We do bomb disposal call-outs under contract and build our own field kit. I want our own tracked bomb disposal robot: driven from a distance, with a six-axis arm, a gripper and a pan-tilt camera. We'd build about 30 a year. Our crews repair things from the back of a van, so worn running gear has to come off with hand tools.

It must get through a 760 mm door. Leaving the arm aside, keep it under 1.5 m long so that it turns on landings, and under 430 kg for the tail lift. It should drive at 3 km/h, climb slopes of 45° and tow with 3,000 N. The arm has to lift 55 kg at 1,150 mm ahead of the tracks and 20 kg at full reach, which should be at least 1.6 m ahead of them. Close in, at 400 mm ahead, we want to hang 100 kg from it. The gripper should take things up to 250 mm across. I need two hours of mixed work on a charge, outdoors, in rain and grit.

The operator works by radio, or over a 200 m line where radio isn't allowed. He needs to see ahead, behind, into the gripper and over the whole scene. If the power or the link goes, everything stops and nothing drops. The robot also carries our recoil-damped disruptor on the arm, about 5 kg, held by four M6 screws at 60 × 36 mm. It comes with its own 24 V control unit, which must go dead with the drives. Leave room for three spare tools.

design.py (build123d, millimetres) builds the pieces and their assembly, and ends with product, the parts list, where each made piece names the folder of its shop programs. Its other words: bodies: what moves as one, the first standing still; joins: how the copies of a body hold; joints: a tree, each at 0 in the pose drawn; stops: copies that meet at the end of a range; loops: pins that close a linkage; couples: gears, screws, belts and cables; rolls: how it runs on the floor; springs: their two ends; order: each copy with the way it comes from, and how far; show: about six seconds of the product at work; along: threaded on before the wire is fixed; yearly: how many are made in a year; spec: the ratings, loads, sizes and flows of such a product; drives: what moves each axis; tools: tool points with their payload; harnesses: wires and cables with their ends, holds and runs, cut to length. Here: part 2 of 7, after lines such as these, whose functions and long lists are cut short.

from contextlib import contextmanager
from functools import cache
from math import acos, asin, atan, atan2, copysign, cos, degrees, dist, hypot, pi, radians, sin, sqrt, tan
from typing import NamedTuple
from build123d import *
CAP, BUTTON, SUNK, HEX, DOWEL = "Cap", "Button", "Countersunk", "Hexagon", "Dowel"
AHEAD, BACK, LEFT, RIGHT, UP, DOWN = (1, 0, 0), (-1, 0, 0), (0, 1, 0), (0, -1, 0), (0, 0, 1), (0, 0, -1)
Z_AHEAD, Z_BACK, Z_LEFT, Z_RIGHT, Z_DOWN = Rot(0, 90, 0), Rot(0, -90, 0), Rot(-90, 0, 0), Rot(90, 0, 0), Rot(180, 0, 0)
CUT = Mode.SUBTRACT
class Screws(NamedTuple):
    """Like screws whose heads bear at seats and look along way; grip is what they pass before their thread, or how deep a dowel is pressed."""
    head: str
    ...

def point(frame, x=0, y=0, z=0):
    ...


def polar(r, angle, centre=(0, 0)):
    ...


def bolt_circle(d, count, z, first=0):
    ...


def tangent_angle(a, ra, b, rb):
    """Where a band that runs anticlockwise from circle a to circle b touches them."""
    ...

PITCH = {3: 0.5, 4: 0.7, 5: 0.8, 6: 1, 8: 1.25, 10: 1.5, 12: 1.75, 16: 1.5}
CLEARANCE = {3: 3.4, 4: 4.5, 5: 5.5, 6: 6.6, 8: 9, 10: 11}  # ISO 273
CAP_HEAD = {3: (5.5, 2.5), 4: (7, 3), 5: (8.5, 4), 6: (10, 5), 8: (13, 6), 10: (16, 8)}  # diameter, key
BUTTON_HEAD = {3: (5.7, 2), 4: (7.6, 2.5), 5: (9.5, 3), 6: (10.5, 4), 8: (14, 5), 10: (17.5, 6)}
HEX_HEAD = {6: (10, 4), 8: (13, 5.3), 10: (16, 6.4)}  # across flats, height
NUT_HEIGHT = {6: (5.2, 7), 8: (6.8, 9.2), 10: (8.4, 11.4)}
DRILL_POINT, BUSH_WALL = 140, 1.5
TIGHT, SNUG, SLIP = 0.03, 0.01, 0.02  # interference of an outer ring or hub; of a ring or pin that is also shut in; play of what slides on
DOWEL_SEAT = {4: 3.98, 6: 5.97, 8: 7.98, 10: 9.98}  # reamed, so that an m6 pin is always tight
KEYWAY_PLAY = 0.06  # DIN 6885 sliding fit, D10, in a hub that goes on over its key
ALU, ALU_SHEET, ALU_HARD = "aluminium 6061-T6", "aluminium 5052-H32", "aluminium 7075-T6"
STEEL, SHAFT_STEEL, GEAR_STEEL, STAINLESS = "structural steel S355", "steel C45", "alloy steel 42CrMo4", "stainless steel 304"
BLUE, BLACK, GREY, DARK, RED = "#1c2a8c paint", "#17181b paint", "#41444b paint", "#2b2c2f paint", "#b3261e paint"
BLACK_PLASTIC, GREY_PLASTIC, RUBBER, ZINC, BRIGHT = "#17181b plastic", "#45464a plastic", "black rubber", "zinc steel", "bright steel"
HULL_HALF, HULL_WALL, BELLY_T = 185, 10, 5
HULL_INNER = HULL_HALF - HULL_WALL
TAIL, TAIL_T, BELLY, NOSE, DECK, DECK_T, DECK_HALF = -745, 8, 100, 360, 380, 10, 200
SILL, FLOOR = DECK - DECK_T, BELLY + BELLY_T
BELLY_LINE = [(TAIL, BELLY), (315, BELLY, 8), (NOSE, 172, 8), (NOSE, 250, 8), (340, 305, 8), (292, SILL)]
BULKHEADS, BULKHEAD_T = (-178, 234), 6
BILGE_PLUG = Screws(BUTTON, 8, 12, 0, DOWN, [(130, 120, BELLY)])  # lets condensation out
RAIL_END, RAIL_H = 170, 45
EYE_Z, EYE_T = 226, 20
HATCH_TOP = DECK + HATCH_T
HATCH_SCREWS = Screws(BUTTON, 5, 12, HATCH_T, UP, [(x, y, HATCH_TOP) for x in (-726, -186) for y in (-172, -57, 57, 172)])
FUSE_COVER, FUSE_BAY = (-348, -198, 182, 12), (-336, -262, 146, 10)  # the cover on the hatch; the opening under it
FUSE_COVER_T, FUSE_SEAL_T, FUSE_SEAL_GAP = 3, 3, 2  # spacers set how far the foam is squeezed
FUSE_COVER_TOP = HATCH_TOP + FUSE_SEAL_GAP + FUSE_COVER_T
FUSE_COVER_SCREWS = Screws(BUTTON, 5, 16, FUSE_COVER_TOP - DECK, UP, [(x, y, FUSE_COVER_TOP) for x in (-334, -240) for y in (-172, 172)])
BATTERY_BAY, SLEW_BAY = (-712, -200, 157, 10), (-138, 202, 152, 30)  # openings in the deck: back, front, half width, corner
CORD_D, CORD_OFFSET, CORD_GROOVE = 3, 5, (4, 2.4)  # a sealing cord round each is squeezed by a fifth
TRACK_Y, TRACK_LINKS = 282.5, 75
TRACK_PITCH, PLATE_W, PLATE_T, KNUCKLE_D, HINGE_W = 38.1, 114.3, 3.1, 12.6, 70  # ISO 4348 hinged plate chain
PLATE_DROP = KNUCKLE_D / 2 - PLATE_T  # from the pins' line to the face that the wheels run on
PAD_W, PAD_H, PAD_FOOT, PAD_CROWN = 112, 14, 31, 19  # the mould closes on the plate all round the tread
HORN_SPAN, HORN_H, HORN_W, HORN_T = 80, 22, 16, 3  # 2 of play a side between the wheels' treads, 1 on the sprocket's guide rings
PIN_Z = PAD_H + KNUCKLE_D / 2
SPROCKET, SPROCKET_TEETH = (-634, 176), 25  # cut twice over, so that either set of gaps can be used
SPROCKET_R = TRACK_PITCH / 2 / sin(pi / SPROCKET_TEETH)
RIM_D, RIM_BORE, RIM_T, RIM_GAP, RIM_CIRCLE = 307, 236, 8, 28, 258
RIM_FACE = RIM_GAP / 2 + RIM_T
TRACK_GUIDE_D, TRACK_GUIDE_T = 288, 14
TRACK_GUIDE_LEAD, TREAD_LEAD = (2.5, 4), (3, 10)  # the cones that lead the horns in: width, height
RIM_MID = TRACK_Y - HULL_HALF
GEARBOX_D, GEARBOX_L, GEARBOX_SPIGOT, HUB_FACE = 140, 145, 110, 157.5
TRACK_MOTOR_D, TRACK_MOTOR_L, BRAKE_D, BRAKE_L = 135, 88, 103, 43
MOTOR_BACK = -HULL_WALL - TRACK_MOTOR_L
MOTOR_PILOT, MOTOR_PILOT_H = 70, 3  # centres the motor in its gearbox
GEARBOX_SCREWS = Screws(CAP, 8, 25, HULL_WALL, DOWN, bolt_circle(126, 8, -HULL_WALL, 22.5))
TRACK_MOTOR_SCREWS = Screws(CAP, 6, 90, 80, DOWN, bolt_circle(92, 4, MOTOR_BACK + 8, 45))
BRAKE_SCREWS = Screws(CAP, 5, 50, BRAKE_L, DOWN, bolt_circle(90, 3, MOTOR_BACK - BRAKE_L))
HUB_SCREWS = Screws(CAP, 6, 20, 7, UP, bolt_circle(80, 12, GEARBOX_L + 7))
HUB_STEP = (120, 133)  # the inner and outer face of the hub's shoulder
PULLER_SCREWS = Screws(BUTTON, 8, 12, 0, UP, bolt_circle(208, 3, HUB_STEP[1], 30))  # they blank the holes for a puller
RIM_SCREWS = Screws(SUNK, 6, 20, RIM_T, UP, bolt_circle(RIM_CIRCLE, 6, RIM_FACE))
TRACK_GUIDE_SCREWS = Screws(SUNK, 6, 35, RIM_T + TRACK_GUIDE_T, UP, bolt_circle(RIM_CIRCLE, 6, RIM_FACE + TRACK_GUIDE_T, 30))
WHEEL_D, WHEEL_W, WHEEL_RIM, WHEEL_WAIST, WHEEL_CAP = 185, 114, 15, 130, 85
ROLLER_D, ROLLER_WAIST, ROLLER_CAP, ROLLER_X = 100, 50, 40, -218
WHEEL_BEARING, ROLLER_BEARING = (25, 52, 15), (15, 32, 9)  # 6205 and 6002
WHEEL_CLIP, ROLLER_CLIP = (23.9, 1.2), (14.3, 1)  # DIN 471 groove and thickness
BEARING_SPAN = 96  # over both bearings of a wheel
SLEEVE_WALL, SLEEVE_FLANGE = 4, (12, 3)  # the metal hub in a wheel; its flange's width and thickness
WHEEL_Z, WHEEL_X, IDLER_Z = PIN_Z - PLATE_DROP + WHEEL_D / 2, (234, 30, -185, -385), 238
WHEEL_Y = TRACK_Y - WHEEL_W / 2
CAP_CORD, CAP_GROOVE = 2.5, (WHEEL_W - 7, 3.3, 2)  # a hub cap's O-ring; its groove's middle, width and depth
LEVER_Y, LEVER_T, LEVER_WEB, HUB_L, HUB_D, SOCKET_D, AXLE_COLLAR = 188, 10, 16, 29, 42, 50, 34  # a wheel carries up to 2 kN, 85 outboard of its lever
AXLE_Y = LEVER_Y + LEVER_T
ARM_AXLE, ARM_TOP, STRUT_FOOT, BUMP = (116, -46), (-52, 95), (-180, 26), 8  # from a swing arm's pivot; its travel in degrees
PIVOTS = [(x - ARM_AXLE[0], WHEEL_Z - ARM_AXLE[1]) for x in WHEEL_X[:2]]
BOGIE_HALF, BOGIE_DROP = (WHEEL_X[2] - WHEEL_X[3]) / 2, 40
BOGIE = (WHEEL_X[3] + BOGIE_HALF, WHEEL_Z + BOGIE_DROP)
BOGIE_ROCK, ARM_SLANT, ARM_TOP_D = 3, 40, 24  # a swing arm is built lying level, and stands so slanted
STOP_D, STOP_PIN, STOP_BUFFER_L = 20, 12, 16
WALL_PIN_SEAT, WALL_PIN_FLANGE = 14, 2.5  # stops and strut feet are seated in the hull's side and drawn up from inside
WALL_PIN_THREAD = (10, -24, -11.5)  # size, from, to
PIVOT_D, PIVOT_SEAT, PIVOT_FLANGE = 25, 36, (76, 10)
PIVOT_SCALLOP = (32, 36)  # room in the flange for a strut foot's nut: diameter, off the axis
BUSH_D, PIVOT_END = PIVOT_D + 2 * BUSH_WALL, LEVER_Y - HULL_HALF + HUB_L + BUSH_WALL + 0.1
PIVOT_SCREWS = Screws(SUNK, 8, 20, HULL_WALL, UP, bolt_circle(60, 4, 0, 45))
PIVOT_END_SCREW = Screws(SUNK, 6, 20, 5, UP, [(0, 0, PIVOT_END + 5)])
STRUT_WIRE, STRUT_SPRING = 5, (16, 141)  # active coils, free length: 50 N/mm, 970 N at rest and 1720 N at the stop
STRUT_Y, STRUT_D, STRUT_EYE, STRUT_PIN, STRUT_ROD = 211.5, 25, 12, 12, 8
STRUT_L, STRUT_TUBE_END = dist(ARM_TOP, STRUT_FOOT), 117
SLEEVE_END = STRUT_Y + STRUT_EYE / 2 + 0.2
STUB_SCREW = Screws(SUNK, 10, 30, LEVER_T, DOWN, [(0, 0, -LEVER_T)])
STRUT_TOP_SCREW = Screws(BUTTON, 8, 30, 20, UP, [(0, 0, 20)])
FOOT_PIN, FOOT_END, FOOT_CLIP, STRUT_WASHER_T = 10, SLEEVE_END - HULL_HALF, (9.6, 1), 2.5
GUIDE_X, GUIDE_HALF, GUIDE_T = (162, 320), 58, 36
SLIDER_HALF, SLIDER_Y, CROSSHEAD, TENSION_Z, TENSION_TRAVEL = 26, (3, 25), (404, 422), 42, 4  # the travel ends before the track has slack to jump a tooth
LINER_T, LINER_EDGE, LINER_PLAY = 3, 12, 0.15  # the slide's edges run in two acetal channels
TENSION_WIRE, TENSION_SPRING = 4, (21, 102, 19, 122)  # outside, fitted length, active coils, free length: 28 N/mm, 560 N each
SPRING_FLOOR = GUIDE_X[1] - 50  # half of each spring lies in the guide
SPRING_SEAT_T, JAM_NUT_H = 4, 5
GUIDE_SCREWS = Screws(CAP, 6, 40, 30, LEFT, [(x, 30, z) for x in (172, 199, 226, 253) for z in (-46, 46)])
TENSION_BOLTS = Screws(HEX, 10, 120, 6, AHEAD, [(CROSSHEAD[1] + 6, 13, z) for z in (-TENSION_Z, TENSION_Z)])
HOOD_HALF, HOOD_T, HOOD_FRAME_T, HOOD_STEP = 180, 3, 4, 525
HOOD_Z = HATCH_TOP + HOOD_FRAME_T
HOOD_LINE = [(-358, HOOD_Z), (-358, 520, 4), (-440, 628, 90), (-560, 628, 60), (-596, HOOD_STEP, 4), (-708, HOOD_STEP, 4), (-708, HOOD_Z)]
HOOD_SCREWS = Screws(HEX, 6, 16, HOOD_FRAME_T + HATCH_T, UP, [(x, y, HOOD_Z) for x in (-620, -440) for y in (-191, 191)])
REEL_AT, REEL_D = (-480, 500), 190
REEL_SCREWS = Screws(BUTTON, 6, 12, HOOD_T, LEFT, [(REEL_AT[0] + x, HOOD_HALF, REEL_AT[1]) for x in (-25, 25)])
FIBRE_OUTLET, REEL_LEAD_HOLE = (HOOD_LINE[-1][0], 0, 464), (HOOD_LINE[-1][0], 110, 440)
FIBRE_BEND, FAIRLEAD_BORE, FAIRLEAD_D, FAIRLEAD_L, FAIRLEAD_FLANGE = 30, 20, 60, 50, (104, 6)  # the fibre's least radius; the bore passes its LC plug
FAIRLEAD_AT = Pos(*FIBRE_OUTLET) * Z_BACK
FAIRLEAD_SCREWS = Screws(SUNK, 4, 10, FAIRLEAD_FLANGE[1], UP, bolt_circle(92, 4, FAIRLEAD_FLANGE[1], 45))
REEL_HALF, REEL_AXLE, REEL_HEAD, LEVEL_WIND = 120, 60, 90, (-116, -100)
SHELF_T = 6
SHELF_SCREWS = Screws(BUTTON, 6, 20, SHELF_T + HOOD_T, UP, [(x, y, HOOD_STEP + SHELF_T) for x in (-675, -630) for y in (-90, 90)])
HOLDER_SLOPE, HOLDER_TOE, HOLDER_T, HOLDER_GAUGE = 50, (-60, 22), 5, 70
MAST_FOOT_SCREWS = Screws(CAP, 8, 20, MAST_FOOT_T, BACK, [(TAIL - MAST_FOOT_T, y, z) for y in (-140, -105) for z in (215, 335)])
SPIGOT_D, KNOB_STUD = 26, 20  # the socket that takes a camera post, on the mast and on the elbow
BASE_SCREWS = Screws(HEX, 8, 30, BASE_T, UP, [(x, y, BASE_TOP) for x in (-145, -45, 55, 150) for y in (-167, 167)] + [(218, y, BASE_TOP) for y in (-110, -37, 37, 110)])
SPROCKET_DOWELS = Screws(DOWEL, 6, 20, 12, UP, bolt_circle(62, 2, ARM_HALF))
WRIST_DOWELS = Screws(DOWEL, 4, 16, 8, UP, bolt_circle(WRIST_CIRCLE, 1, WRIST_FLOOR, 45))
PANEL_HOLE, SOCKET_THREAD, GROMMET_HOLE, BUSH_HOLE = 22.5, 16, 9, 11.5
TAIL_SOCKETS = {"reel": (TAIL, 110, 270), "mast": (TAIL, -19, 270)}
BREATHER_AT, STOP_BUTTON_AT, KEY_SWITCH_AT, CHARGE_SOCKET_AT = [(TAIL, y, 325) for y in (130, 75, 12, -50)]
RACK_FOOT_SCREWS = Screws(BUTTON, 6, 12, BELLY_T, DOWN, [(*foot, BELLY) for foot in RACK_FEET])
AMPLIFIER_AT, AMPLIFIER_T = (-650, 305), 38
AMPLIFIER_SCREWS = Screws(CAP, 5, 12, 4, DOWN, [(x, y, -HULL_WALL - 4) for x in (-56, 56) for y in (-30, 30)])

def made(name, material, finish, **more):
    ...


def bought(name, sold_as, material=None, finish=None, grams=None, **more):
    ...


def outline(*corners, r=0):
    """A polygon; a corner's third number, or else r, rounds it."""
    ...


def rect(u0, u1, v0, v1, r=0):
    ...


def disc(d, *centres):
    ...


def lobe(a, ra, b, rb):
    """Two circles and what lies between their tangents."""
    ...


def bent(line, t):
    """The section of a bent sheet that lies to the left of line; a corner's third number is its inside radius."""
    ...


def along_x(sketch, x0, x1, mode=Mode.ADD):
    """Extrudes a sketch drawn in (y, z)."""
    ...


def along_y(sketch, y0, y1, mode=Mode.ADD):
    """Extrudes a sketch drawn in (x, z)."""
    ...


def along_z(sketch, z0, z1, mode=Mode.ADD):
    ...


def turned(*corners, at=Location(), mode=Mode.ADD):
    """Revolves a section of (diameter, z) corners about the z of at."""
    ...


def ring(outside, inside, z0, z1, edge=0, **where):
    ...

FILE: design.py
def drill(section, way, seats):
    """Sinks a tool of (diameter, height) corners at each seat; way points out of the hole."""
    face = (Plane.XZ * outline((0, section[0][1]), *[(d / 2, z) for d, z in section if d], (0, section[-1][1]))).face()
    tool = Solid.revolve(face, 360, Axis.Z)
    add([Plane(seat, z_dir=way).location * tool for seat in seats], mode=CUT)


def holes(d, depth, way, *seats):
    drill([(d, 0), (d, -depth)], way, seats)


def drill_tip(d, depth):
    return [(d, -depth), (0, -depth - d / 2 / tan(radians(DRILL_POINT / 2)))]


def blind_holes(d, depth, way, *seats):
    drill([(d, 0), *drill_tip(d, depth)], way, seats)


def clearance(screws, counterbore=0):
    """Clearance holes, countersunk for countersunk heads, or counterbored so far above the seat."""
    d, head = CLEARANCE[screws.d], CAP_HEAD[screws.d][0] + 1
    if screws.head == SUNK:
        mouth = [(2.24 * screws.d, 0), (d, (d - 2.24 * screws.d) / 2)]
    else:
        mouth = [(head, counterbore), (head, 0), (d, 0)] if counterbore else [(d, 0)]
    drill([*mouth, (d, -screws.grip)], screws.way, screws.seats)


def tapped(screws, through=0):
    """Tapped holes, through a wall of that thickness, or blind with room under the tap."""
    d, pitch = screws.d, PITCH[screws.d]
    depth = screws.length + 2 * pitch
    end = [(d, -screws.grip - through)] if through else [(d, -depth), (d - pitch, -depth), *drill_tip(d - pitch, depth + 2 * pitch)]
    drill([(d, -screws.grip), *end], screws.way, screws.seats)


def dowel_seats(dowels, through=0):
    (holes if through else blind_holes)(DOWEL_SEAT[dowels.d], through or dowels.grip + 2, dowels.way, *dowels.seats)


def dowel_holes(dowels):
    """In the piece that comes off its dowels."""
    holes(dowels.d + SLIP, dowels.length - dowels.grip + 1, tuple(-Vector(dowels.way)), *dowels.seats)


def shaft_key(d, width, z0, z1):
    """The DIN 6885 key that a bought unit's shaft comes with."""
    along_z(rect(0, d / 2 + 0.4 * width, SLIP - width / 2, width / 2 - SLIP), z0, z1)


def hub_keyway(d, width, z0, z1):
    half = (width + KEYWAY_PLAY) / 2
    along_z(rect(0, d / 2 + 0.4 * width + 0.3, -half, half), z0, z1, CUT)


def thread(d, start, end, male=False):
    return {"male": male, "d": d, "pitch": PITCH[d], "from": list(start), "to": list(end)}


def threads(*sets):
    """The tapped holes of a bought unit, for its entry in the list of pieces."""
    return [thread(s.d, Vector(seat) - Vector(s.way) * s.grip, Vector(seat) - Vector(s.way) * (s.length + 2 * PITCH[s.d])) for s in sets for seat in s.seats]


def spur_gear(module, teeth, backlash):
    """Involute teeth of 20 degrees, one of them on +x."""
    pitch_r, pressure = module * teeth / 2, radians(20)
    base, tip, root = pitch_r * cos(pressure), pitch_r + module, pitch_r - 1.25 * module

    def half(r):
        roll = acos(min(base / r, 1))
        return degrees((pi * module / 2 - backlash) / 2 / pitch_r + tan(pressure) - pressure - tan(roll) + roll)

    radii = [root + (tip - root) * k / 6 for k in range(7)]
    with BuildSketch(mode=Mode.PRIVATE) as sketch:
        with BuildLine():
            flanks = []
            for middle in (360 * k / teeth for k in range(teeth)):
                flanks += [Edge.make_spline([Vector(polar(r, middle + side * half(r))) for r in radii]) for side in (-1, 1)]
                flanks.append(Edge.make_three_point_arc(*(polar(tip, middle + side * half(tip)) for side in (-1, 0, 1))))
                flanks.append(Edge.make_line(polar(root, middle + half(root)), polar(root, middle + 360 / teeth - half(root))))
            add(flanks)
        make_face()
    return sketch.sketch


# ---------------------------------------------------------------- standard parts
@cache
def make_screw(head, d, length):
    shank = [(0, -length), (0.8 * d, -length), (d, 0.1 * d - length)]
    with BuildPart() as screw:
        if head == HEX:
            flats, top = HEX_HEAD[d]
            turned(*shank, (d, 0), (0, 0))
            with BuildSketch():
                RegularPolygon(flats / 2, 6, major_radius=False)
            extrude(amount=top)
        else:
            across, key = (CAP_HEAD if head == CAP else BUTTON_HEAD)[d]
            top = {CAP: d, BUTTON: 0.55 * d, SUNK: 0}[head]
            crown = {CAP: [(d, 0), (across, 0), (across, 0.9 * d), (across - 0.2 * d, top)],
                     BUTTON: [(d, 0), (across, 0), (across, 0.08 * d), (0.82 * across, 0.33 * d), (0.5 * across, top)],
                     SUNK: [(d, -0.62 * d), (2.24 * d, 0)]}[head]
            turned(*shank, *crown, (0, top))
            with BuildSketch(Plane.XY.offset(top)):
                RegularPolygon(key / 2, 6, major_radius=False)
            extrude(amount=-0.42 * d, mode=CUT)
    return screw.part


@cache
def make_lock_nut(d):
    flats, (body, top) = HEX_HEAD[d][0], NUT_HEIGHT[d]
    with BuildPart() as nut:
        with BuildSketch():
            RegularPolygon(flats / 2, 6, major_radius=False)
            Circle(d / 2, mode=CUT)
        extrude(amount=body)
        turned((d, body), (flats - 1, body), (0.8 * flats, top), (d, top))
    return nut.part


def bearing_ring(size, inner):
    """One ring of a sealed rolling bearing (bore, outside, width); the rolling row goes with the outer ring."""
    bore, outside, width = size
    parting = bore + 0.32 * (outside - bore)
    with BuildPart() as race:
        if inner:
            ring(parting, bore, 0, width)
        else:
            lip = outside - 0.32 * (outside - bore)
            turned((parting + 0.1, 0.3), (lip, 0.3), (lip, 0), (outside, 0), (outside, width), (lip, width), (lip, width - 0.3), (parting + 0.1, width - 0.3))
    return race.part


def circlip(groove, thickness):
    """DIN 471."""
    with BuildPart() as clip:
        ring(1.1 * groove + 3, groove, 0, thickness)
        along_z(rect(0, groove, -1.5, 1.5), 0, thickness, CUT)
    return clip.part


def plain_ring(outside, inside, z0, z1, edge=0):
    with BuildPart() as sleeve:
        ring(outside, inside, z0, z1, edge)
    return sleeve.part


def flanged_bush(bore):
    """Wrapped and lined; it is sold oversize and takes its size from the seat. The flange stands on z = 0."""
    with BuildPart() as bush:
        turned((bore, -10), (bore + 2 * BUSH_WALL, -10), (bore + 2 * BUSH_WALL, 0), (bore + 10, 0), (bore + 10, BUSH_WALL), (bore, BUSH_WALL))
    return bush.part


@bought("Flange dowel", "hardened dowel pin 6 m6 x 20, steel, ISO 8734", "hardened steel", "ground steel", 4.4)
def make_flange_dowel():
    return plain_ring(6, 0, 0, 20, 0.4)


@bought("Wrist dowel", "hardened dowel pin 4 m6 x 16, steel, ISO 8734", "hardened steel", "ground steel", 1.6)
def make_wrist_dowel():
    return plain_ring(4, 0, 0, 16, 0.3)


def diamond_pin(dowels, edge):
    """Its round shank is pressed in. Its head is ground to g6 and relieved along x, and bears on two lands."""
    d, head, neck, length = dowels.d, dowels.d - 0.01, dowels.grip, dowels.length
    half = [(d / 6, -d / 2), (d / 3, 0), (d / 6, d / 2)]
    with BuildPart() as pin:
        ring(d, 0, 0, neck, edge)
        ring(head, 0, neck, length, edge)
        along_z(disc(2 * d) - outline(*half, *[(-x, -y) for x, y in half]), neck, length, CUT)
    return pin.part


@bought("Flange diamond pin", "hardened diamond locating pin 6 x 20, shank m6, head g6, steel", "hardened steel", "ground steel", 3.8)
def make_flange_diamond_pin():
    return diamond_pin(SPROCKET_DOWELS, 0.4)


@bought("Wrist diamond pin", "hardened diamond locating pin 4 x 16, shank m6, head g6, steel", "hardened steel", "ground steel", 1.3)
def make_wrist_diamond_pin():
    return diamond_pin(WRIST_DOWELS, 0.3)


# ---------------------------------------------------------------- hull
def outboard(side, at, y):
    """A frame whose z points out of that side of the hull (1 left, -1 right)."""
    return Pos(at[0], side * y, at[1]) * (Z_LEFT if side > 0 else Z_RIGHT)


def strut_foot(pivot):
    return pivot[0] + STRUT_FOOT[0], pivot[1] + STRUT_FOOT[1]


def pivot_frame(side, pivot):
    """Its x points at the nearest strut's foot."""
    x, z = min((strut_foot(other) for other in PIVOTS), key=lambda foot: dist(foot, pivot))
    return outboard(side, pivot, HULL_HALF) * Rot(0, 0, -side * degrees(atan2(z - pivot[1], x - pivot[0])))


def lever_stop(pivot, end, side, turn, reach, end_d=SOCKET_D):
    """Where a stop touches a limb's flank (1: the anticlockwise one) once the lever has turned so far."""
    flank = degrees(atan2(end[1], end[0]) + side * asin((end_d - HUB_D) / 2 / hypot(*end))) + turn
    return polar(reach, flank, polar((HUB_D + STOP_D) / 2, flank + 90 * side, pivot))


LEVER_STOPS = {pivot: {0: lever_stop(pivot, ARM_TOP, -1, 0, 80, ARM_TOP_D), BUMP: lever_stop(pivot, ARM_AXLE, 1, BUMP, 90)} for pivot in PIVOTS}
LEVER_STOPS[BOGIE] = {side * BOGIE_ROCK: lever_stop(BOGIE, (side * BOGIE_HALF, -BOGIE_DROP), side, side * BOGIE_ROCK, 70) for side in (1, -1)}


def deck_bay(bay, wider=0):
    back, front, half, corner = bay
    return rect(back - wider, front + wider, -half - wider, half + wider, corner + wider)


def track_pins(idler_x):
    """The track's pins, from the front road wheel over idler and sprocket and back along the ground."""
    on_wheel = WHEEL_D / 2 - PLATE_DROP
    idler, idler_r, lead = (idler_x, IDLER_Z), hypot(on_wheel, TRACK_PITCH / 2), 18
    first = (WHEEL_X[0] + lead, PIN_Z)
    second = polar(TRACK_PITCH, 2 * degrees(atan(lead / on_wheel)), first)
    landing = (first[0] - 17 * TRACK_PITCH, PIN_Z)
    rise, top, fall = tangent_angle(second, 0, idler, idler_r), tangent_angle(idler, idler_r, SPROCKET, SPROCKET_R), tangent_angle(SPROCKET, SPROCKET_R, landing, 0)
    way = [polar(idler_r, rise + (top - rise) % 360 * k / 180, idler) for k in range(181)]
    way += [polar(SPROCKET_R, top + (fall - top) % 360 * k / 180, SPROCKET) for k in range(181)] + [landing, (1000, PIN_Z)]
    pins, behind = [first, second], second
    while len(pins) <= TRACK_LINKS:
        while dist(way[0], pins[-1]) < TRACK_PITCH:
            behind = way.pop(0)
        run, off = (Vector(way[0]) - Vector(behind)).normalized(), Vector(behind) - Vector(pins[-1])
        reach = sqrt(off.dot(run) ** 2 - off.dot(off) + TRACK_PITCH ** 2) - off.dot(run)
        behind = (behind[0] + run.X * reach, behind[1] + run.Y * reach)
        pins.append(behind)
    return pins


def taut_idler():
    """Where the tensioner's springs push the idler: there the track closes."""
    x = 385
    for _ in range(12):
        pins = track_pins(x)
        x += (pins[-1][0] - pins[0][0]) / 1.75
    return x


IDLER_X = taut_idler()
PINS = track_pins(IDLER_X)
LINKS = [Pos((a[0] + b[0]) / 2, 0, (a[1] + b[1]) / 2) * Rot(0, -degrees(atan2(b[1] - a[1], b[0] - a[0])), 0) for a, b in zip(PINS, PINS[1:])]
ROLLER = (ROLLER_X, min(PINS, key=lambda p: dist(p, (ROLLER_X, DECK)))[1] + PLATE_DROP - ROLLER_D / 2 - 0.03)
SPROCKET_PHASE = degrees(atan2(min(PINS)[1] - SPROCKET[1], min(PINS)[0] - SPROCKET[0]))


@made("Belly", ALU_SHEET, BLUE)
def make_belly():
    with BuildPart() as belly:
        along_y(bent(BELLY_LINE, BELLY_T), -HULL_INNER, HULL_INNER)
        clearance(RACK_FOOT_SCREWS)
        tapped(BILGE_PLUG, BELLY_T)
    return belly.part


@made("Hull side left", ALU, BLUE)
def make_hull_side_left():
    with BuildPart() as side:
        along_y(outline(*[(*c[:2], c[2] + BELLY_T) if len(c) > 2 else c for c in BELLY_LINE], (TAIL, SILL)), HULL_INNER, HULL_HALF)
        along_y(disc(GEARBOX_SPIGOT, SPROCKET), HULL_INNER, HULL_HALF, CUT)
        clearance(GEARBOX_SCREWS.on(outboard(1, SPROCKET, HULL_HALF)))
        clearance(STUB_SCREW.on(outboard(1, ROLLER, HULL_HALF)))
        for pivot, stops in LEVER_STOPS.items():
            along_y(disc(PIVOT_SEAT, pivot), HULL_INNER, HULL_HALF, CUT)
            clearance(PIVOT_SCREWS.on(pivot_frame(1, pivot)))
            along_y(disc(WALL_PIN_SEAT, *stops.values()), HULL_INNER, HULL_HALF, CUT)
        along_y(disc(WALL_PIN_SEAT, *[strut_foot(pivot) for pivot in PIVOTS]), HULL_INNER, HULL_HALF, CUT)
        tapped(GUIDE_SCREWS.on(Pos(0, HULL_HALF, IDLER_Z)), HULL_WALL)
        tapped(AMPLIFIER_SCREWS.on(outboard(1, AMPLIFIER_AT, HULL_HALF)), HULL_WALL)
    return side.part


def mirrored(left):
    with BuildPart() as right:
        mirror(left, Plane.XZ)
    return right.part


@made("Hull side right", ALU, BLUE)
def make_hull_side_right():
    return mirrored(make_hull_side_left())


@made("Tail plate", ALU, BLUE)
def make_tail_plate():
    with BuildPart() as tail:
        along_x(rect(-HULL_INNER, HULL_INNER, FLOOR, SILL), TAIL, TAIL + TAIL_T)
        tapped(MAST_FOOT_SCREWS, TAIL_T)
        holes(PANEL_HOLE, TAIL_T, BACK, STOP_BUTTON_AT, KEY_SWITCH_AT, CHARGE_SOCKET_AT)
        holes(SOCKET_THREAD, TAIL_T, BACK, BREATHER_AT, *TAIL_SOCKETS.values())
    return tail.part


@made("Bulkhead", ALU, BLUE)
def make_bulkhead():
    with BuildPart() as bulkhead:
        along_x(rect(-HULL_INNER, HULL_INNER, FLOOR, SILL), 0, BULKHEAD_T)
        along_x(rect(-150, 150, FLOOR + 35, SILL - 15, 20), 0, BULKHEAD_T, CUT)  # the rack comes out through here
    return bulkhead.part


@made("Deck", ALU, BLUE)
def make_deck():
    with BuildPart() as deck:
        along_z(rect(TAIL, BELLY_LINE[-1][0], -DECK_HALF, DECK_HALF, 12), SILL, DECK)
        for bay in (BATTERY_BAY, SLEW_BAY):
            along_z(deck_bay(bay), SILL, DECK, CUT)
            along_z(deck_bay(bay, CORD_OFFSET + CORD_GROOVE[0] / 2) - deck_bay(bay, CORD_OFFSET - CORD_GROOVE[0] / 2), DECK - CORD_GROOVE[1], DECK, CUT)
        for screws in (HATCH_SCREWS, FUSE_COVER_SCREWS, HOOD_SCREWS, BASE_SCREWS):
            tapped(screws, DECK_T)
    return deck.part


def sealing_cord(bay):
    path = (Pos(0, 0, DECK - CORD_GROOVE[1] + CORD_D / 2) * deck_bay(bay, CORD_OFFSET)).wire()
    with BuildPart() as cord:
        with BuildSketch(Plane(path @ 0, z_dir=path % 0)):
            Circle(CORD_D / 2)
        sweep(path=path)
    return cord.part


@bought("Hatch seal", "O-ring cord 3, EPDM, spliced to 1666", "rubber EPDM", RUBBER, 14)
def make_hatch_seal():
    return sealing_cord(BATTERY_BAY)


@bought("Turret base seal", "O-ring cord 3, EPDM, spliced to 1268", "rubber EPDM", RUBBER, 11)
def make_turret_base_seal():
    return sealing_cord(SLEW_BAY)


@made("Side rail", ALU, BLUE)
def make_side_rail():
    with BuildPart() as rail:
        along_x(rect(0, DECK_HALF - HULL_HALF, -RAIL_H, 0), TAIL, RAIL_END)
    return rail.part


@made("Towing eye", ALU, BLUE)
def make_towing_eye():
    with BuildPart() as eye:
        along_z(outline((0, -170), (10, -170), (10, -50, 12), (52, -16, 14), (52, 16, 14), (10, 50, 12), (10, 170), (0, 170)), 0, EYE_T)
        holes(24, EYE_T, UP, (26, 0, EYE_T))
    return eye.part


@made("Deck hatch", ALU_SHEET, BLUE)
def make_deck_hatch():
    with BuildPart() as hatch:
        along_z(rect(-738, -178, -DECK_HALF, DECK_HALF, 15), DECK, HATCH_TOP)
        along_z(deck_bay(FUSE_BAY), DECK, HATCH_TOP, CUT)
        for screws in (HATCH_SCREWS, FUSE_COVER_SCREWS, HOOD_SCREWS):
            clearance(screws)
    return hatch.part


@made("Fuse cover", ALU_SHEET, BLUE)
def make_fuse_cover():
    with BuildPart() as cover:
        along_z(deck_bay(FUSE_COVER), FUSE_COVER_TOP - FUSE_COVER_T, FUSE_COVER_TOP)
        clearance(FUSE_COVER_SCREWS)
    return cover.part


@made("Fuse cover seal", "foam", RUBBER)
def make_fuse_cover_seal():
    """Self-adhesive closed-cell EPDM."""
    with BuildPart() as seal:
        along_z(deck_bay(FUSE_COVER) - rect(FUSE_BAY[0], FUSE_COVER[1] - 12, -162, 162, 10), HATCH_TOP, HATCH_TOP + FUSE_SEAL_T)
        holes(8, FUSE_COVER_SCREWS.grip, UP, *FUSE_COVER_SCREWS.seats)
    return seal.part


@bought("Cover spacer", "spacer sleeve 8 x 5.3 x 2", "brass", "nickel", 0.5)
def make_cover_spacer():
    return plain_ring(8, 5.3, 0, FUSE_SEAL_GAP)


# ---------------------------------------------------------------- track drives
TRACK_GEARBOX = "planetary wheel gearbox 140, 50 to 1, 400 N m, output on two taper roller bearings behind a double lip seal"
TRACK_MOTOR = "brushless motor 24 V 1600 W, 3000 rpm, with encoder"
TRACK_BRAKE = "spring-applied holding brake 12 N m, 24 V, bore 14, 103 x 43"


@bought("Track gearbox housing", TRACK_GEARBOX, "steel", DARK, 8200, threads=threads(GEARBOX_SCREWS, TRACK_MOTOR_SCREWS))
def make_track_gearbox_housing():
    floor = MOTOR_PILOT_H + 0.5 - HULL_WALL
    recess = [(41, floor), (MOTOR_PILOT, floor), (MOTOR_PILOT, 0.5 - HULL_WALL), (MOTOR_PILOT + 1, -HULL_WALL)]
    with BuildPart() as housing:
        turned(*recess, (GEARBOX_SPIGOT - 2, -HULL_WALL), (GEARBOX_SPIGOT - 0.05, 1 - HULL_WALL), (GEARBOX_SPIGOT - 0.05, 0), (GEARBOX_D, 0),
               (GEARBOX_D, 132), (GEARBOX_D - 10, 138), (100.2, 138), (100.2, 60), (41, 60))
        tapped(GEARBOX_SCREWS)
        tapped(TRACK_MOTOR_SCREWS)
    return housing.part


@bought("Track gearbox output", TRACK_GEARBOX, "steel", BRIGHT, 3400, threads=threads(HUB_SCREWS))
def make_track_gearbox_output():
    with BuildPart() as output:
        turned((0, 60.2), (100, 60.2), (100, GEARBOX_L), (49.96, GEARBOX_L), (49.96, GEARBOX_L + 2.5), (49, GEARBOX_L + 3), (0, GEARBOX_L + 3))
        tapped(HUB_SCREWS)
    return output.part


@bought("Track gearbox input", TRACK_GEARBOX, "steel", BRIGHT, 500)
def make_track_gearbox_input():
    with BuildPart() as sun:
        turned((19, -8), (40.8, -8), (40.8, 60), (0, 60), (0, 22), (19, 22))
        hub_keyway(19, 6, -8, 22)
    return sun.part


@bought("Track motor", TRACK_MOTOR, "aluminium", BLACK, 5700, threads=threads(BRAKE_SCREWS))
def make_track_motor():
    with BuildPart() as motor:
        ring(TRACK_MOTOR_D, 20.1, MOTOR_BACK, -HULL_WALL - 10, 1.5)
        ring(GEARBOX_SPIGOT - 2, 20.1, MOTOR_BACK, -HULL_WALL)
        ring(MOTOR_PILOT - SLIP, 44, -HULL_WALL, MOTOR_PILOT_H - HULL_WALL)
        clearance(TRACK_MOTOR_SCREWS, 8)
        tapped(BRAKE_SCREWS)
    return motor.part


@bought("Track motor rotor", TRACK_MOTOR, "steel", BRIGHT, 330)
def make_track_motor_rotor():
    with BuildPart() as rotor:
        turned((0, MOTOR_BACK - 22), (14, MOTOR_BACK - 22), (14, MOTOR_BACK - 1), (20, MOTOR_BACK - 1), (20, -8), (19 - SLIP, -8), (19 - SLIP, 19), (17, 20), (0, 20))
        shaft_key(19, 6, -5, 18)
        shaft_key(14, 5, MOTOR_BACK - 20, MOTOR_BACK - 2)
    return rotor.part


@bought("Track brake", TRACK_BRAKE, "steel", ZINC, 1400)
def make_track_brake():
    with BuildPart() as brake:
        turned((60.4, MOTOR_BACK), (BRAKE_D, MOTOR_BACK), (BRAKE_D, MOTOR_BACK - BRAKE_L), (30, MOTOR_BACK - BRAKE_L), (30, MOTOR_BACK - 9.2), (60.4, MOTOR_BACK - 9.2))
        clearance(BRAKE_SCREWS)
    return brake.part


@bought("Track brake disc", TRACK_BRAKE, "steel", DARK, 150)
def make_track_brake_disc():
    with BuildPart() as rotor:
        turned((14, MOTOR_BACK - 1), (60, MOTOR_BACK - 1), (60, MOTOR_BACK - 9), (26, MOTOR_BACK - 9), (26, MOTOR_BACK - 21), (14, MOTOR_BACK - 21))
        hub_keyway(14, 5, MOTOR_BACK - 21, MOTOR_BACK)
    return rotor.part


@made("Sprocket hub", ALU, GREY)
def make_sprocket_hub():
    inner, outer, seat = RIM_MID - RIM_GAP / 2, RIM_MID + RIM_GAP / 2, RIM_BORE - 0.4
    with BuildPart() as hub:
        turned((220, inner - RIM_T), (seat - 2, inner - RIM_T), (seat, inner - RIM_T + 1), (seat, inner), (280, inner), (280, outer), (seat, outer), (seat, HUB_STEP[1] - 4), (seat - 8, HUB_STEP[1]),
               (188, HUB_STEP[1]), (185, HUB_FACE - 4), (177, HUB_FACE), (0, HUB_FACE), (0, GEARBOX_L + 4), (50, GEARBOX_L + 4), (50, GEARBOX_L),
               (165, GEARBOX_L), (165, HUB_STEP[0]), (220, HUB_STEP[0]))
        clearance(HUB_SCREWS, 6)
        tapped(PULLER_SCREWS, HUB_STEP[1] - HUB_STEP[0])
        for screws in (RIM_SCREWS, TRACK_GUIDE_SCREWS):
            tapped(screws.on(Pos(0, 0, RIM_MID)), RIM_GAP)
    return hub.part


@made("Sprocket rim", "wear steel 450 HB", DARK)
def make_sprocket_rim():
    with BuildPart() as rim:
        with BuildSketch(Plane.XY.offset(RIM_GAP / 2)):
            Circle(RIM_D / 2)
            Circle(RIM_BORE / 2, mode=CUT)
            with PolarLocations(SPROCKET_R, 2 * SPROCKET_TEETH):
                add(lobe((0, 0), KNUCKLE_D / 2 + 0.2, (4, 0), KNUCKLE_D / 2 + 1.2), mode=CUT)  # flared, to shed grit
        extrude(amount=RIM_T)
        clearance(RIM_SCREWS)
        clearance(TRACK_GUIDE_SCREWS)
    return rim.part


@made("Sprocket guide ring", "PA6", GREY_PLASTIC)
def make_sprocket_guide_ring():
    """One on each rim; together they fill the lane between the track's horns."""
    face, (lead, rise) = RIM_FACE + TRACK_GUIDE_T, TRACK_GUIDE_LEAD
    with BuildPart() as guide:
        turned((RIM_BORE, RIM_FACE), (TRACK_GUIDE_D, RIM_FACE), (TRACK_GUIDE_D, face - lead), (TRACK_GUIDE_D - 2 * rise, face), (RIM_BORE, face))
        clearance(TRACK_GUIDE_SCREWS)
    return guide.part


@bought("Track chain", "hinged steel plate chain ISO 4348, pitch 38.1, 114.3 wide, 75 links with pins and guide tabs", "stainless steel", "#5b5955 paint", 11400)
def make_track_chain():
    def on_each_link(*half):
        with BuildSketch(mode=Mode.PRIVATE) as sketch:
            add([outline(*[point(link, x, 0, z - PLATE_DROP)[::2] for x, z in (*half, *[(-x, z) for x, z in half[::-1]])]) for link in LINKS])
        return sketch.sketch

    with BuildPart() as chain:
        along_y(on_each_link((TRACK_PITCH / 2 - 1, -PLATE_T), (TRACK_PITCH / 2 - 1, 0)), -PLATE_W / 2, PLATE_W / 2)
        horns = on_each_link((HORN_W / 2, -1), (HORN_W / 2, 8), (3, HORN_H))
        for y in (-HORN_SPAN / 2, HORN_SPAN / 2 - HORN_T):
            along_y(horns, y, y + HORN_T)
        along_y(disc(KNUCKLE_D - 0.2, *PINS[:-1]), -HINGE_W / 2, HINGE_W / 2)  # both links' knuckles and their pin
    return chain.part


@made("Tread pad", "rubber NR", RUBBER)
def make_tread_pad():
    with BuildPart() as pad:
        with BuildSketch():
            RectangleRounded(PAD_FOOT, PAD_W, 2)
        with BuildSketch(Plane.XY.offset(PAD_H)):
            RectangleRounded(PAD_CROWN, PAD_W - 6, 2)
        loft(ruled=True)
    return pad.part


# ---------------------------------------------------------------- wheels and suspension
def sleeve_screws(bearing):
    return Screws(SUNK, 4, 10, SLEEVE_FLANGE[1], DOWN, bolt_circle(bearing[1] + 2 * SLEEVE_WALL + SLEEVE_FLANGE[0], 4, 0, 60))


def spool(d, waist, cap, bearing):
    """A wheel with two treads; the guide horns run between them. Its inboard face is z = 0."""
    mouth, bore = bearing[1] - 2 * TIGHT, bearing[1] + 2 * SLEEVE_WALL
    recess = bore + 2 * SLEEVE_FLANGE[0] + 0.5
    tread = [(d - 2, 0), (d, 1), (d, WHEEL_RIM - TREAD_LEAD[0]), (d - 2 * TREAD_LEAD[1], WHEEL_RIM), (waist, WHEEL_RIM)]
    with BuildPart() as wheel:
        turned((recess, 0), *tread, *[(across, WHEEL_W - z) for across, z in tread[::-1]],
               (cap + 0.5, WHEEL_W), (cap + 0.5, WHEEL_W - 3), (mouth + 1, WHEEL_W - 3), (mouth, WHEEL_W - 3.5), (mouth, BEARING_SPAN + 2), (bore, BEARING_SPAN + 2),
               (bore, SLEEVE_FLANGE[1]), (recess, SLEEVE_FLANGE[1]))
        tapped(sleeve_screws(bearing))
    return wheel.part


def hub_sleeve(bearing, tight):
    """Polyamide swells and creeps, so the bearings sit in metal, which is pressed into the wheel and screwed to it."""
    seat, width, end = bearing[1] - tight, bearing[2], BEARING_SPAN + 1
    d, flange = bearing[1] + 2 * SLEEVE_WALL + 0.08, bearing[1] + 2 * (SLEEVE_WALL + SLEEVE_FLANGE[0])
    with BuildPart() as sleeve:
        turned((seat + 1, 0), (flange, 0), (flange, SLEEVE_FLANGE[1]), (d, SLEEVE_FLANGE[1]), (d, end - 2), (d - 1, end), (seat + 1, end), (seat, end - 0.5),
               (seat, BEARING_SPAN - width), (bearing[1] - 4, BEARING_SPAN - width), (bearing[1] - 4, width), (seat, width), (seat, 0.5))
        clearance(sleeve_screws(bearing))
    return sleeve.part


def hub_cap(d, bearing):
    """Pressed in; its O-ring keeps it there when the polyamide has crept, and keeps water out."""
    spigot, (middle, width, depth) = bearing[1] + TIGHT, CAP_GROOVE
    with BuildPart() as cap:
        turned((0, WHEEL_W), (d, WHEEL_W), (d, WHEEL_W - 3), (spigot, WHEEL_W - 3), (spigot, WHEEL_W - 11), (spigot - 1, WHEEL_W - 12), (0, WHEEL_W - 12))
        ring(d, bearing[1] - 2 * depth, middle - width / 2, middle + width / 2, mode=CUT)
    return cap.part


def cap_ring(bearing):
    with BuildPart() as seal:
        Torus(bearing[1] / 2 - CAP_GROOVE[2] + CAP_CORD / 2, CAP_CORD / 2)
    return seal.part


def stub_axle(stand_off, collar, bearing, clip):
    d, end = bearing[0] - SLIP, stand_off + BEARING_SPAN  # the inner rings stand still under their load, and slide on
    with BuildPart() as axle:
        turned((0, 0), (collar - 1, 0), (collar, 0.5), (collar, stand_off - 2), (d + 5, stand_off), (d, stand_off), (d, end), (clip[0], end), (clip[0], end + clip[1] + 0.1),
               (d, end + clip[1] + 0.1), (d, end + 4), (d - 2, end + 5), (0, end + 5))
        tapped(STUB_SCREW)
    return axle.part

@made("Road wheel", "PA6", GREY_PLASTIC)
def make_road_wheel():
    return spool(WHEEL_D, WHEEL_WAIST, WHEEL_CAP, WHEEL_BEARING)


@made("Return roller", "PA6", GREY_PLASTIC)
def make_return_roller():
    return spool(ROLLER_D, ROLLER_WAIST, ROLLER_CAP, ROLLER_BEARING)


@made("Wheel sleeve", ALU, "aluminium")
def make_wheel_sleeve():
    return hub_sleeve(WHEEL_BEARING, TIGHT)


@made("Roller sleeve", ALU, "aluminium")
def make_roller_sleeve():
    return hub_sleeve(ROLLER_BEARING, 2 * SNUG)


@made("Wheel cap", "PA6", "#2b2c2f plastic")
def make_wheel_cap():
    return hub_cap(WHEEL_CAP, WHEEL_BEARING)


@made("Roller cap", "PA6", "#2b2c2f plastic")
def make_roller_cap():
    return hub_cap(ROLLER_CAP, ROLLER_BEARING)


@bought("Wheel cap ring", "ORING 48x2.5")
def make_wheel_cap_ring():
    return cap_ring(WHEEL_BEARING)


@bought("Roller cap ring", "ORING 28x2.5")
def make_roller_cap_ring():
    return cap_ring(ROLLER_BEARING)


@made("Wheel axle", SHAFT_STEEL, ZINC)
def make_wheel_axle():
    return stub_axle(WHEEL_Y - AXLE_Y, AXLE_COLLAR - SLIP, WHEEL_BEARING, WHEEL_CLIP)


@made("Roller axle", SHAFT_STEEL, ZINC)
def make_roller_axle():
    return stub_axle(WHEEL_Y - HULL_HALF, 28, ROLLER_BEARING, ROLLER_CLIP)


@bought("Wheel bearing outer ring", "BEARING 6205")
def make_wheel_bearing_outer_ring():
    return bearing_ring(WHEEL_BEARING, inner=False)


@bought("Wheel bearing inner ring", "BEARING 6205")
def make_wheel_bearing_inner_ring():
    return bearing_ring(WHEEL_BEARING, inner=True)


@bought("Roller bearing outer ring", "BEARING 6002")
def make_roller_bearing_outer_ring():
    return bearing_ring(ROLLER_BEARING, inner=False)


@bought("Roller bearing inner ring", "BEARING 6002")
def make_roller_bearing_inner_ring():
    return bearing_ring(ROLLER_BEARING, inner=True)


@bought("Wheel circlip", "external circlip DIN 471 25 x 1.2", "spring steel", "blackened steel", 2, flexible=True)
def make_wheel_circlip():
    return circlip(*WHEEL_CLIP)


@bought("Roller circlip", "external circlip DIN 471 15 x 1", "spring steel", "blackened steel", 1, flexible=True)
def make_roller_circlip():
    return circlip(*ROLLER_CLIP)


def axle_socket(at, y):
    """The axle's collar stands in a bored socket, which takes its moment; the screw only keeps it in."""
    along_y(disc(SOCKET_D, at), y, y + HUB_L)
    along_y(disc(AXLE_COLLAR, at), y + LEVER_T, y + HUB_L, CUT)
    clearance(STUB_SCREW.on(outboard(1, at, y + LEVER_T)))


def lever(axles, tops=()):
    """Two limbs on a hub for two bushes: thick ones to axles, a thin one to a strut. The inboard face is y = 0."""
    limbs = [lobe((0, 0), HUB_D / 2, axle, SOCKET_D / 2) for axle in axles]
    crotch = sum((Vector(end).normalized() for end in (*axles, *tops)), Vector()).normalized() * HUB_D / 2
    with BuildSketch(mode=Mode.PRIVATE) as web:
        add(limbs + [lobe((0, 0), HUB_D / 2, top, ARM_TOP_D / 2) for top in tops])
        fillet(web.vertices().sort_by_distance(crotch)[0], 12)
    along_y(web.sketch, 0, LEVER_T if tops else LEVER_WEB)
    for limb in limbs:
        along_y(limb, 0, LEVER_WEB)
    along_y(disc(HUB_D), 0, HUB_L)
    along_y(disc(BUSH_D), 0, HUB_L, CUT)
    for axle in axles:
        axle_socket(axle, 0)
    for top in tops:
        tapped(STRUT_TOP_SCREW.on(outboard(1, top, LEVER_T)), LEVER_T)


@made("Swing arm left", STEEL, "#6f6850 paint")
def make_swing_arm_left():
    axle, top = (point(Rot(0, -ARM_SLANT, 0), x, 0, z)[::2] for x, z in (ARM_AXLE, ARM_TOP))
    with BuildPart() as arm:
        lever([axle], [top])
    return arm.part


@made("Swing arm right", STEEL, "#6f6850 paint")
def make_swing_arm_right():
    return mirrored(make_swing_arm_left())


@made("Bogie beam", STEEL, "#6f6850 paint")
def make_bogie_beam():
    with BuildPart() as beam:
        lever([(side * BOGIE_HALF, -BOGIE_DROP) for side in (-1, 1)])
    return beam.part


@bought("Pivot bush", "flanged composite bush 25 x 28 x 11.5, flange 35", "steel with sintered bronze and PTFE lining", "grey steel", 15)
def make_pivot_bush():
    return flanged_bush(PIVOT_D)


@made("Pivot pin", GEAR_STEEL, ZINC)
def make_pivot_pin():
    d, spigot, shoulder = PIVOT_D - 0.04, PIVOT_SEAT - 0.04, LEVER_Y - HULL_HALF - BUSH_WALL - 0.1
    flange, back = PIVOT_FLANGE[0], -HULL_WALL - PIVOT_FLANGE[1]
    with BuildPart() as pin:
        turned((0, back), (flange - 1, back), (flange, back + 0.5), (flange, -HULL_WALL), (spigot, -HULL_WALL), (spigot, shoulder - 0.5), (spigot - 1, shoulder), (d, shoulder),
               (d, PIVOT_END - 0.6), (d - 1, PIVOT_END), (0, PIVOT_END))
        along_z(disc(PIVOT_SCALLOP[0], (PIVOT_SCALLOP[1], 0)), back, -HULL_WALL, CUT)
        tapped(PIVOT_SCREWS, PIVOT_FLANGE[1])
        tapped(PIVOT_END_SCREW)
    return pin.part


@made("Pivot washer", STAINLESS, "stainless steel")
def make_pivot_washer():
    with BuildPart() as washer:
        along_z(disc(PIVOT_D + 10), PIVOT_END, PIVOT_END + PIVOT_END_SCREW.grip)
        clearance(PIVOT_END_SCREW)
    return washer.part


WALL_PIN_THREADS = [thread(WALL_PIN_THREAD[0], (0, 0, WALL_PIN_THREAD[1]), (0, 0, WALL_PIN_THREAD[2]), male=True)]


def wall_pin(flange, *outboard_end):
    """Its seat is pressed into the hull's side and takes the shear; a nut inside draws its flange, which takes the moment, against z = 0."""
    (d, tip, end), seat, shoulder = WALL_PIN_THREAD, WALL_PIN_SEAT + TIGHT, 1.5 - HULL_WALL
    with BuildPart() as pin:
        turned((0, tip), (d - 2, tip), (d, tip + 1), (d, end), (d - 2, end), (d - 2, shoulder), (seat - 1, shoulder), (seat, shoulder + 0.5), (seat, 0),
               (flange, 0), (flange, WALL_PIN_FLANGE), *outboard_end)
    return pin.part


@made("Lever stop", GEAR_STEEL, ZINC, threads=WALL_PIN_THREADS)
def make_lever_stop():
    lip = WALL_PIN_FLANGE + STOP_BUFFER_L
    return wall_pin(24, (STOP_PIN, WALL_PIN_FLANGE), (STOP_PIN, lip), (STOP_PIN + 1.5, lip), (STOP_PIN + 1.5, lip + 1), (STOP_PIN - 1, lip + 3), (0, lip + 3))


@bought("Stop buffer", "polyurethane buffer sleeve 12 x 20 x 16, 95 Shore A", "TPU", RUBBER, 4)
def make_stop_buffer():
    return plain_ring(STOP_D, STOP_PIN, WALL_PIN_FLANGE, WALL_PIN_FLANGE + STOP_BUFFER_L)


@bought("Flange nut", "serrated flange nut M10, class 8, zinc plated, DIN 6923", "steel", ZINC, 13, threads=[thread(10, (0, 0, 0), (0, 0, 10))])
def make_flange_nut():
    with BuildPart() as nut:
        add(thin_nut(10, 15, 10))
        turned((10, 0), (21.8, 0), (21.8, 1.5), (14, 3.2), (10, 3.2))  # without its teeth
    return nut.part


def strut_eye():
    """The flattened head at each end of a spring strut, whose shoulder seats the spring."""
    for side in (-1, 1):
        along_y(rect(-STRUT_D, STRUT_D, -12, 9), side * STRUT_EYE / 2, side * STRUT_D, CUT)
    along_y(disc(STRUT_PIN), -STRUT_D, STRUT_D, CUT)


@made("Strut tube", "stainless steel 303", "stainless steel")
def make_strut_tube():
    end = STRUT_TUBE_END
    with BuildPart() as tube:
        turned((0, -10), (STRUT_D - 6, -10), (STRUT_D, -7), (STRUT_D, STRUT_EYE), (14, STRUT_EYE), (14, end - 0.5), (13, end), (0, end))
        blind_holes(STRUT_ROD + 0.1, 62, UP, (0, 0, end))
        strut_eye()
    return tube.part


@made("Strut rod", SHAFT_STEEL, ZINC)
def make_strut_rod():
    with BuildPart() as rod:
        turned((0, -10), (STRUT_D - 6, -10), (STRUT_D, -7), (STRUT_D, STRUT_EYE), (STRUT_ROD, STRUT_EYE), (STRUT_ROD, 59), (STRUT_ROD - 2, 60), (0, 60))
        strut_eye()
    return rod.part


@made("Strut spring", "spring steel", "#6f6850 paint")
def make_strut_spring():
    return plain_ring(STRUT_D, STRUT_D - 2 * STRUT_WIRE, 0, STRUT_L - 2 * STRUT_EYE)


@made("Strut top sleeve", "phosphor bronze", "bronze")
def make_strut_top_sleeve():
    collar, pin, length = SLEEVE_END - AXLE_Y - STRUT_EYE - 0.4, STRUT_PIN - 0.08, STRUT_TOP_SCREW.grip
    with BuildPart() as sleeve:
        turned((8.4, 0), (17, 0), (17, collar), (pin, collar), (pin, length - 0.3), (pin - 0.6, length), (8.4, length))
    return sleeve.part


@made("Strut foot pin", GEAR_STEEL, ZINC, threads=WALL_PIN_THREADS)
def make_strut_foot_pin():
    """At the bump stop it bears 46 N m. With 20 kN in its nut the flange stays shut up to 90 N m, and presses on the wall with 55 MPa."""
    collar, d, clip, (groove, t) = FOOT_END - STRUT_EYE - 0.4, FOOT_PIN - 0.04, FOOT_END + STRUT_WASHER_T, FOOT_CLIP
    return wall_pin(30, (18, WALL_PIN_FLANGE), (18, collar), (d, collar), (d, clip), (groove, clip), (groove, clip + t + 0.1), (d, clip + t + 0.1), (d, clip + 2.5), (d - 1, clip + 3), (0, clip + 3))


@bought("Strut bush", "composite bush 10 x 12 x 12", "steel with sintered bronze and PTFE lining", "grey steel", 3)
def make_strut_bush():
    return plain_ring(STRUT_PIN, FOOT_PIN, -STRUT_EYE / 2, STRUT_EYE / 2)


@bought("Strut circlip", "external circlip DIN 471 10 x 1", "spring steel", "blackened steel", 0.4, flexible=True)
def make_strut_circlip():
    return circlip(*FOOT_CLIP)


@bought("Strut washer", "washer for pins ISO 8738, 10 x 18 x 2.5", "steel", ZINC, 3)
def make_strut_washer():
    return plain_ring(18, FOOT_PIN + 0.05, 0, STRUT_WASHER_T)


@made("Tensioner guide", ALU, GREY)
def make_tensioner_guide():
    with BuildPart() as guide:
        along_y(rect(*GUIDE_X, -GUIDE_HALF, GUIDE_HALF, 4), 0, GUIDE_T)
        along_y(rect(*GUIDE_X, -SLIDER_HALF - LINER_T, SLIDER_HALF + LINER_T), 0, SLIDER_Y[1] + LINER_T, CUT)
        clearance(GUIDE_SCREWS, 6)
        holes(TENSION_SPRING[0] + 1, GUIDE_X[1] - SPRING_FLOOR, AHEAD, *[(GUIDE_X[1], y, z) for _, y, z in TENSION_BOLTS.seats])
    return guide.part


@made("Tensioner liner", "acetal (POM)", BLACK_PLASTIC)
def make_tensioner_liner():
    """Its two lips hook over the guide's ends."""
    ends, top, roof = (GUIDE_X[0] - LINER_T, GUIDE_X[1] + LINER_T), SLIDER_HALF + LINER_T, SLIDER_Y[1] + LINER_T
    with BuildPart() as liner:
        along_z(rect(*ends, 0, roof + LINER_T), LINER_EDGE, top)
        along_z(rect(GUIDE_X[0] - LINER_PLAY, GUIDE_X[1] + LINER_PLAY, roof, GUIDE_T), LINER_EDGE, top, CUT)
        along_z(rect(*ends, SLIDER_Y[0] - LINER_PLAY, SLIDER_Y[1] + LINER_PLAY), LINER_EDGE, SLIDER_HALF + LINER_PLAY, CUT)
    return liner.part


@made("Tensioner slide", ALU_HARD, "grey anodised aluminium", threads=[thread(10, (CROSSHEAD[0], y, z), (CROSSHEAD[1], y, z)) for _, y, z in TENSION_BOLTS.seats])
def make_tensioner_slide():
    half = [(GUIDE_X[0] - 4, SLIDER_HALF, 3), (CROSSHEAD[0], SLIDER_HALF, 6), (CROSSHEAD[0], 56, 3), (CROSSHEAD[1], 56, 3)]
    with BuildPart() as slide:
        along_y(outline(*[(x, -z, r) for x, z, r in half], *half[::-1]), *SLIDER_Y)
        along_y(rect(GUIDE_X[1] + TENSION_TRAVEL, GUIDE_X[1] + 25, 1 - LINER_EDGE, LINER_EDGE - 1), SLIDER_Y[1], SLIDER_Y[0] + HUB_L)  # stops against the guide
        axle_socket((IDLER_X, 0), SLIDER_Y[0])
        tapped(TENSION_BOLTS, CROSSHEAD[1] - CROSSHEAD[0])
    return slide.part


@bought("Jam nut", "ISO4035 M10", finish=ZINC)
def make_jam_nut():
    return thin_nut(10, HEX_HEAD[10][0], JAM_NUT_H)


@made("Spring seat", "stainless steel 303", "stainless steel")
def make_spring_seat():
    """The whole end coil bears on its flange, and its spigot keeps the spring off the bolt. Two nuts behind it set and lock the tension."""
    flange, spigot = TENSION_SPRING[0] + 1, TENSION_SPRING[0] - 2 * TENSION_WIRE - 0.3
    with BuildPart() as seat:
        turned((10.2, -6), (spigot - 1, -6), (spigot, -5), (spigot, 0), (flange, 0), (flange, SPRING_SEAT_T - 0.5), (flange - 1, SPRING_SEAT_T), (10.2, SPRING_SEAT_T))
    return seat.part


@made("Tensioner spring", "spring steel", RED)
def make_tensioner_spring():
    return plain_ring(TENSION_SPRING[0], TENSION_SPRING[0] - 2 * TENSION_WIRE, 0, TENSION_SPRING[1])


# ---------------------------------------------------------------- fibre reel's hood, tool magazine, mast
@made("Hood frame", ALU_SHEET, BLACK)
def make_hood_frame():
    with BuildPart() as frame:
        along_z(rect(-716, -350, -DECK_HALF, DECK_HALF, 6), HATCH_TOP, HOOD_Z)
        along_z(rect(-695, -371, HOOD_T - HOOD_HALF, HOOD_HALF - HOOD_T, 10), HATCH_TOP, HOOD_Z, CUT)
        clearance(HOOD_SCREWS)
    return frame.part


@made("Hood", ALU_SHEET, BLACK)
def make_hood():
    with BuildPart() as hood:
        along_y(bent(HOOD_LINE, HOOD_T), HOOD_T - HOOD_HALF, HOOD_HALF - HOOD_T)
        clearance(SHELF_SCREWS)
        holes(GROMMET_HOLE, HOOD_T, BACK, REEL_LEAD_HOLE)
        holes(FAIRLEAD_D + 0.5, HOOD_T, BACK, FIBRE_OUTLET)
        tapped(FAIRLEAD_SCREWS.on(FAIRLEAD_AT), HOOD_T)
    return hood.part


@made("Fibre fairlead", "acetal (POM)", BLACK_PLASTIC)
def make_fibre_fairlead():
    """A bell mouth each way: 90 degrees outside for turns, and 60 inside, of which the level wind's sweep takes 53."""
    flange, face = FAIRLEAD_FLANGE
    crest = FAIRLEAD_BORE / 2 + FIBRE_BEND
    with BuildPart() as fairlead:
        with BuildSketch(Plane.XZ):
            add([disc(2 * FIBRE_BEND, (crest, face - FIBRE_BEND)), rect(crest, flange / 2, 0, face)])
            add(outline((0, -FAIRLEAD_L), (FAIRLEAD_D / 2, -FAIRLEAD_L), (FAIRLEAD_D / 2, 0), (flange / 2, 0), (flange / 2, face + 1), (0, face + 1)), mode=Mode.INTERSECT)
        revolve(axis=Axis.Z)
        clearance(FAIRLEAD_SCREWS)
    return fairlead.part


@made("Hood side", ALU_SHEET, BLACK)
def make_hood_side():
    corners = [(*c[:2], c[2] + HOOD_T * (c is not HOOD_LINE[4])) if len(c) > 2 else c for c in HOOD_LINE]
    with BuildPart() as side:
        along_y(outline(*corners), HOOD_HALF - HOOD_T, HOOD_HALF)
        clearance(REEL_SCREWS)
    return side.part


REEL_SCREWS_RIGHT = REEL_SCREWS._replace(way=RIGHT, seats=[(x, -y, z) for x, y, z in REEL_SCREWS.seats])
FIBRE_REEL = "motor-wound reel with 200 m of optical fibre, level wind, optical rotary joint and media converter, 12 V 10 W"


@bought("Fibre reel", FIBRE_REEL, "aluminium", GREY, 2000, threads=threads(REEL_SCREWS, REEL_SCREWS_RIGHT))
def make_fibre_reel():
    """The fixed axle. One head holds the motor, the other the rotary joint; the level wind lies behind the drum."""
    (x, z), neck = REEL_AT, REEL_HALF + 0.2
    half = [(0, HOOD_HALF - HOOD_T), (REEL_HEAD, HOOD_HALF - HOOD_T), (REEL_HEAD, neck), (REEL_AXLE - 0.1, neck)]
    low, high = FIBRE_OUTLET[2] - 8, FIBRE_OUTLET[2] + 8
    with BuildPart() as reel:
        along_z(rect(x + LEVEL_WIND[0], x, -neck - 8, neck + 8) - rect(x + LEVEL_WIND[1], x, -neck - 2, neck + 2), low, high)
        turned(*half, *[(d, -y) for d, y in half[::-1]], at=outboard(1, (x, z), 0))
        tapped(REEL_SCREWS)
        tapped(REEL_SCREWS_RIGHT)
    return reel.part


@bought("Fibre drum", FIBRE_REEL, "aluminium", DARK, 2800)
def make_fibre_drum():
    half = [(REEL_AXLE, REEL_HALF), (REEL_D, REEL_HALF), (REEL_D, REEL_HALF - 4), (REEL_D - 10, REEL_HALF - 4)]
    with BuildPart() as drum:  # with its fibre wound on
        turned(*half, *[(d, -y) for d, y in half[::-1]], at=outboard(1, REEL_AT, 0))
    return drum.part


@made("Hood latch block", ALU, BLACK, threads=[thread(6, (0, 0, 0), (0, KNOB_STUD, 0))])
def make_hood_latch_block():
    with BuildPart() as block:
        along_y(rect(-18, 18, -13, 12), 0, KNOB_STUD)
        holes(6, KNOB_STUD, RIGHT, (0, 0, 0))
    return block.part


GUIDE_ROD, GUIDE_LEG, GUIDE_BEND = 8, 300, 24


@made("Fibre guide", ALU_SHEET, BLACK)
def make_fibre_guide():
    with BuildPart() as guide:
        with BuildLine() as path:
            Line((0, 0), (GUIDE_LEG, 0))
            ThreePointArc((GUIDE_LEG, 0), (GUIDE_LEG + GUIDE_BEND, GUIDE_BEND), (GUIDE_LEG, 2 * GUIDE_BEND))
            Line((GUIDE_LEG, 2 * GUIDE_BEND), (0, 2 * GUIDE_BEND))
        with BuildSketch(Plane.YZ):
            Circle(GUIDE_ROD / 2)
        sweep(path=path.line)
    return guide.part


@made("Magazine shelf", ALU_SHEET, BLACK)
def make_magazine_shelf():
    half = [(-612, 130), (-628, 232), (-720, 256), (-748, 150), (-757, 50)]
    with BuildPart() as shelf:
        along_z(outline(*half, *[(x, -y) for x, y in half[::-1]], r=8), HOOD_STEP, HOOD_STEP + SHELF_T)
        clearance(SHELF_SCREWS)
    return shelf.part


@made("Holder upright", ALU_SHEET, BLACK)
def make_holder_upright():
    def slope(x):
        return x, HOLDER_TOE[1] + (x - HOLDER_TOE[0]) * tan(radians(HOLDER_SLOPE))

    with BuildPart() as upright:
        along_y(outline((-48, 0), (30, 0), slope(30), slope(-48)), -HOLDER_T / 2, HOLDER_T / 2)
        along_y(lobe((-2, 32), 17, (2, 58), 14), -HOLDER_T, HOLDER_T, CUT)
    return upright.part


@made("Holder fork", ALU_SHEET, BLACK)
def make_holder_fork():
    half = [(0, 50, 6), (180, 50, 4), (180, 27, 3), (160, 20, 3), (55, 20, 12)]
    with BuildPart() as fork:
        along_z(outline(*[(x, -y, r) for x, y, r in half], *half[::-1]), 0, HOLDER_T)
    return fork.part


def square_tube(width, wall, z0, z1):
    along_z(rect(-width / 2, width / 2, -width / 2, width / 2, wall), z0, z1)
    along_z(rect(wall - width / 2, width / 2 - wall, wall - width / 2, width / 2 - wall), z0, z1, CUT)
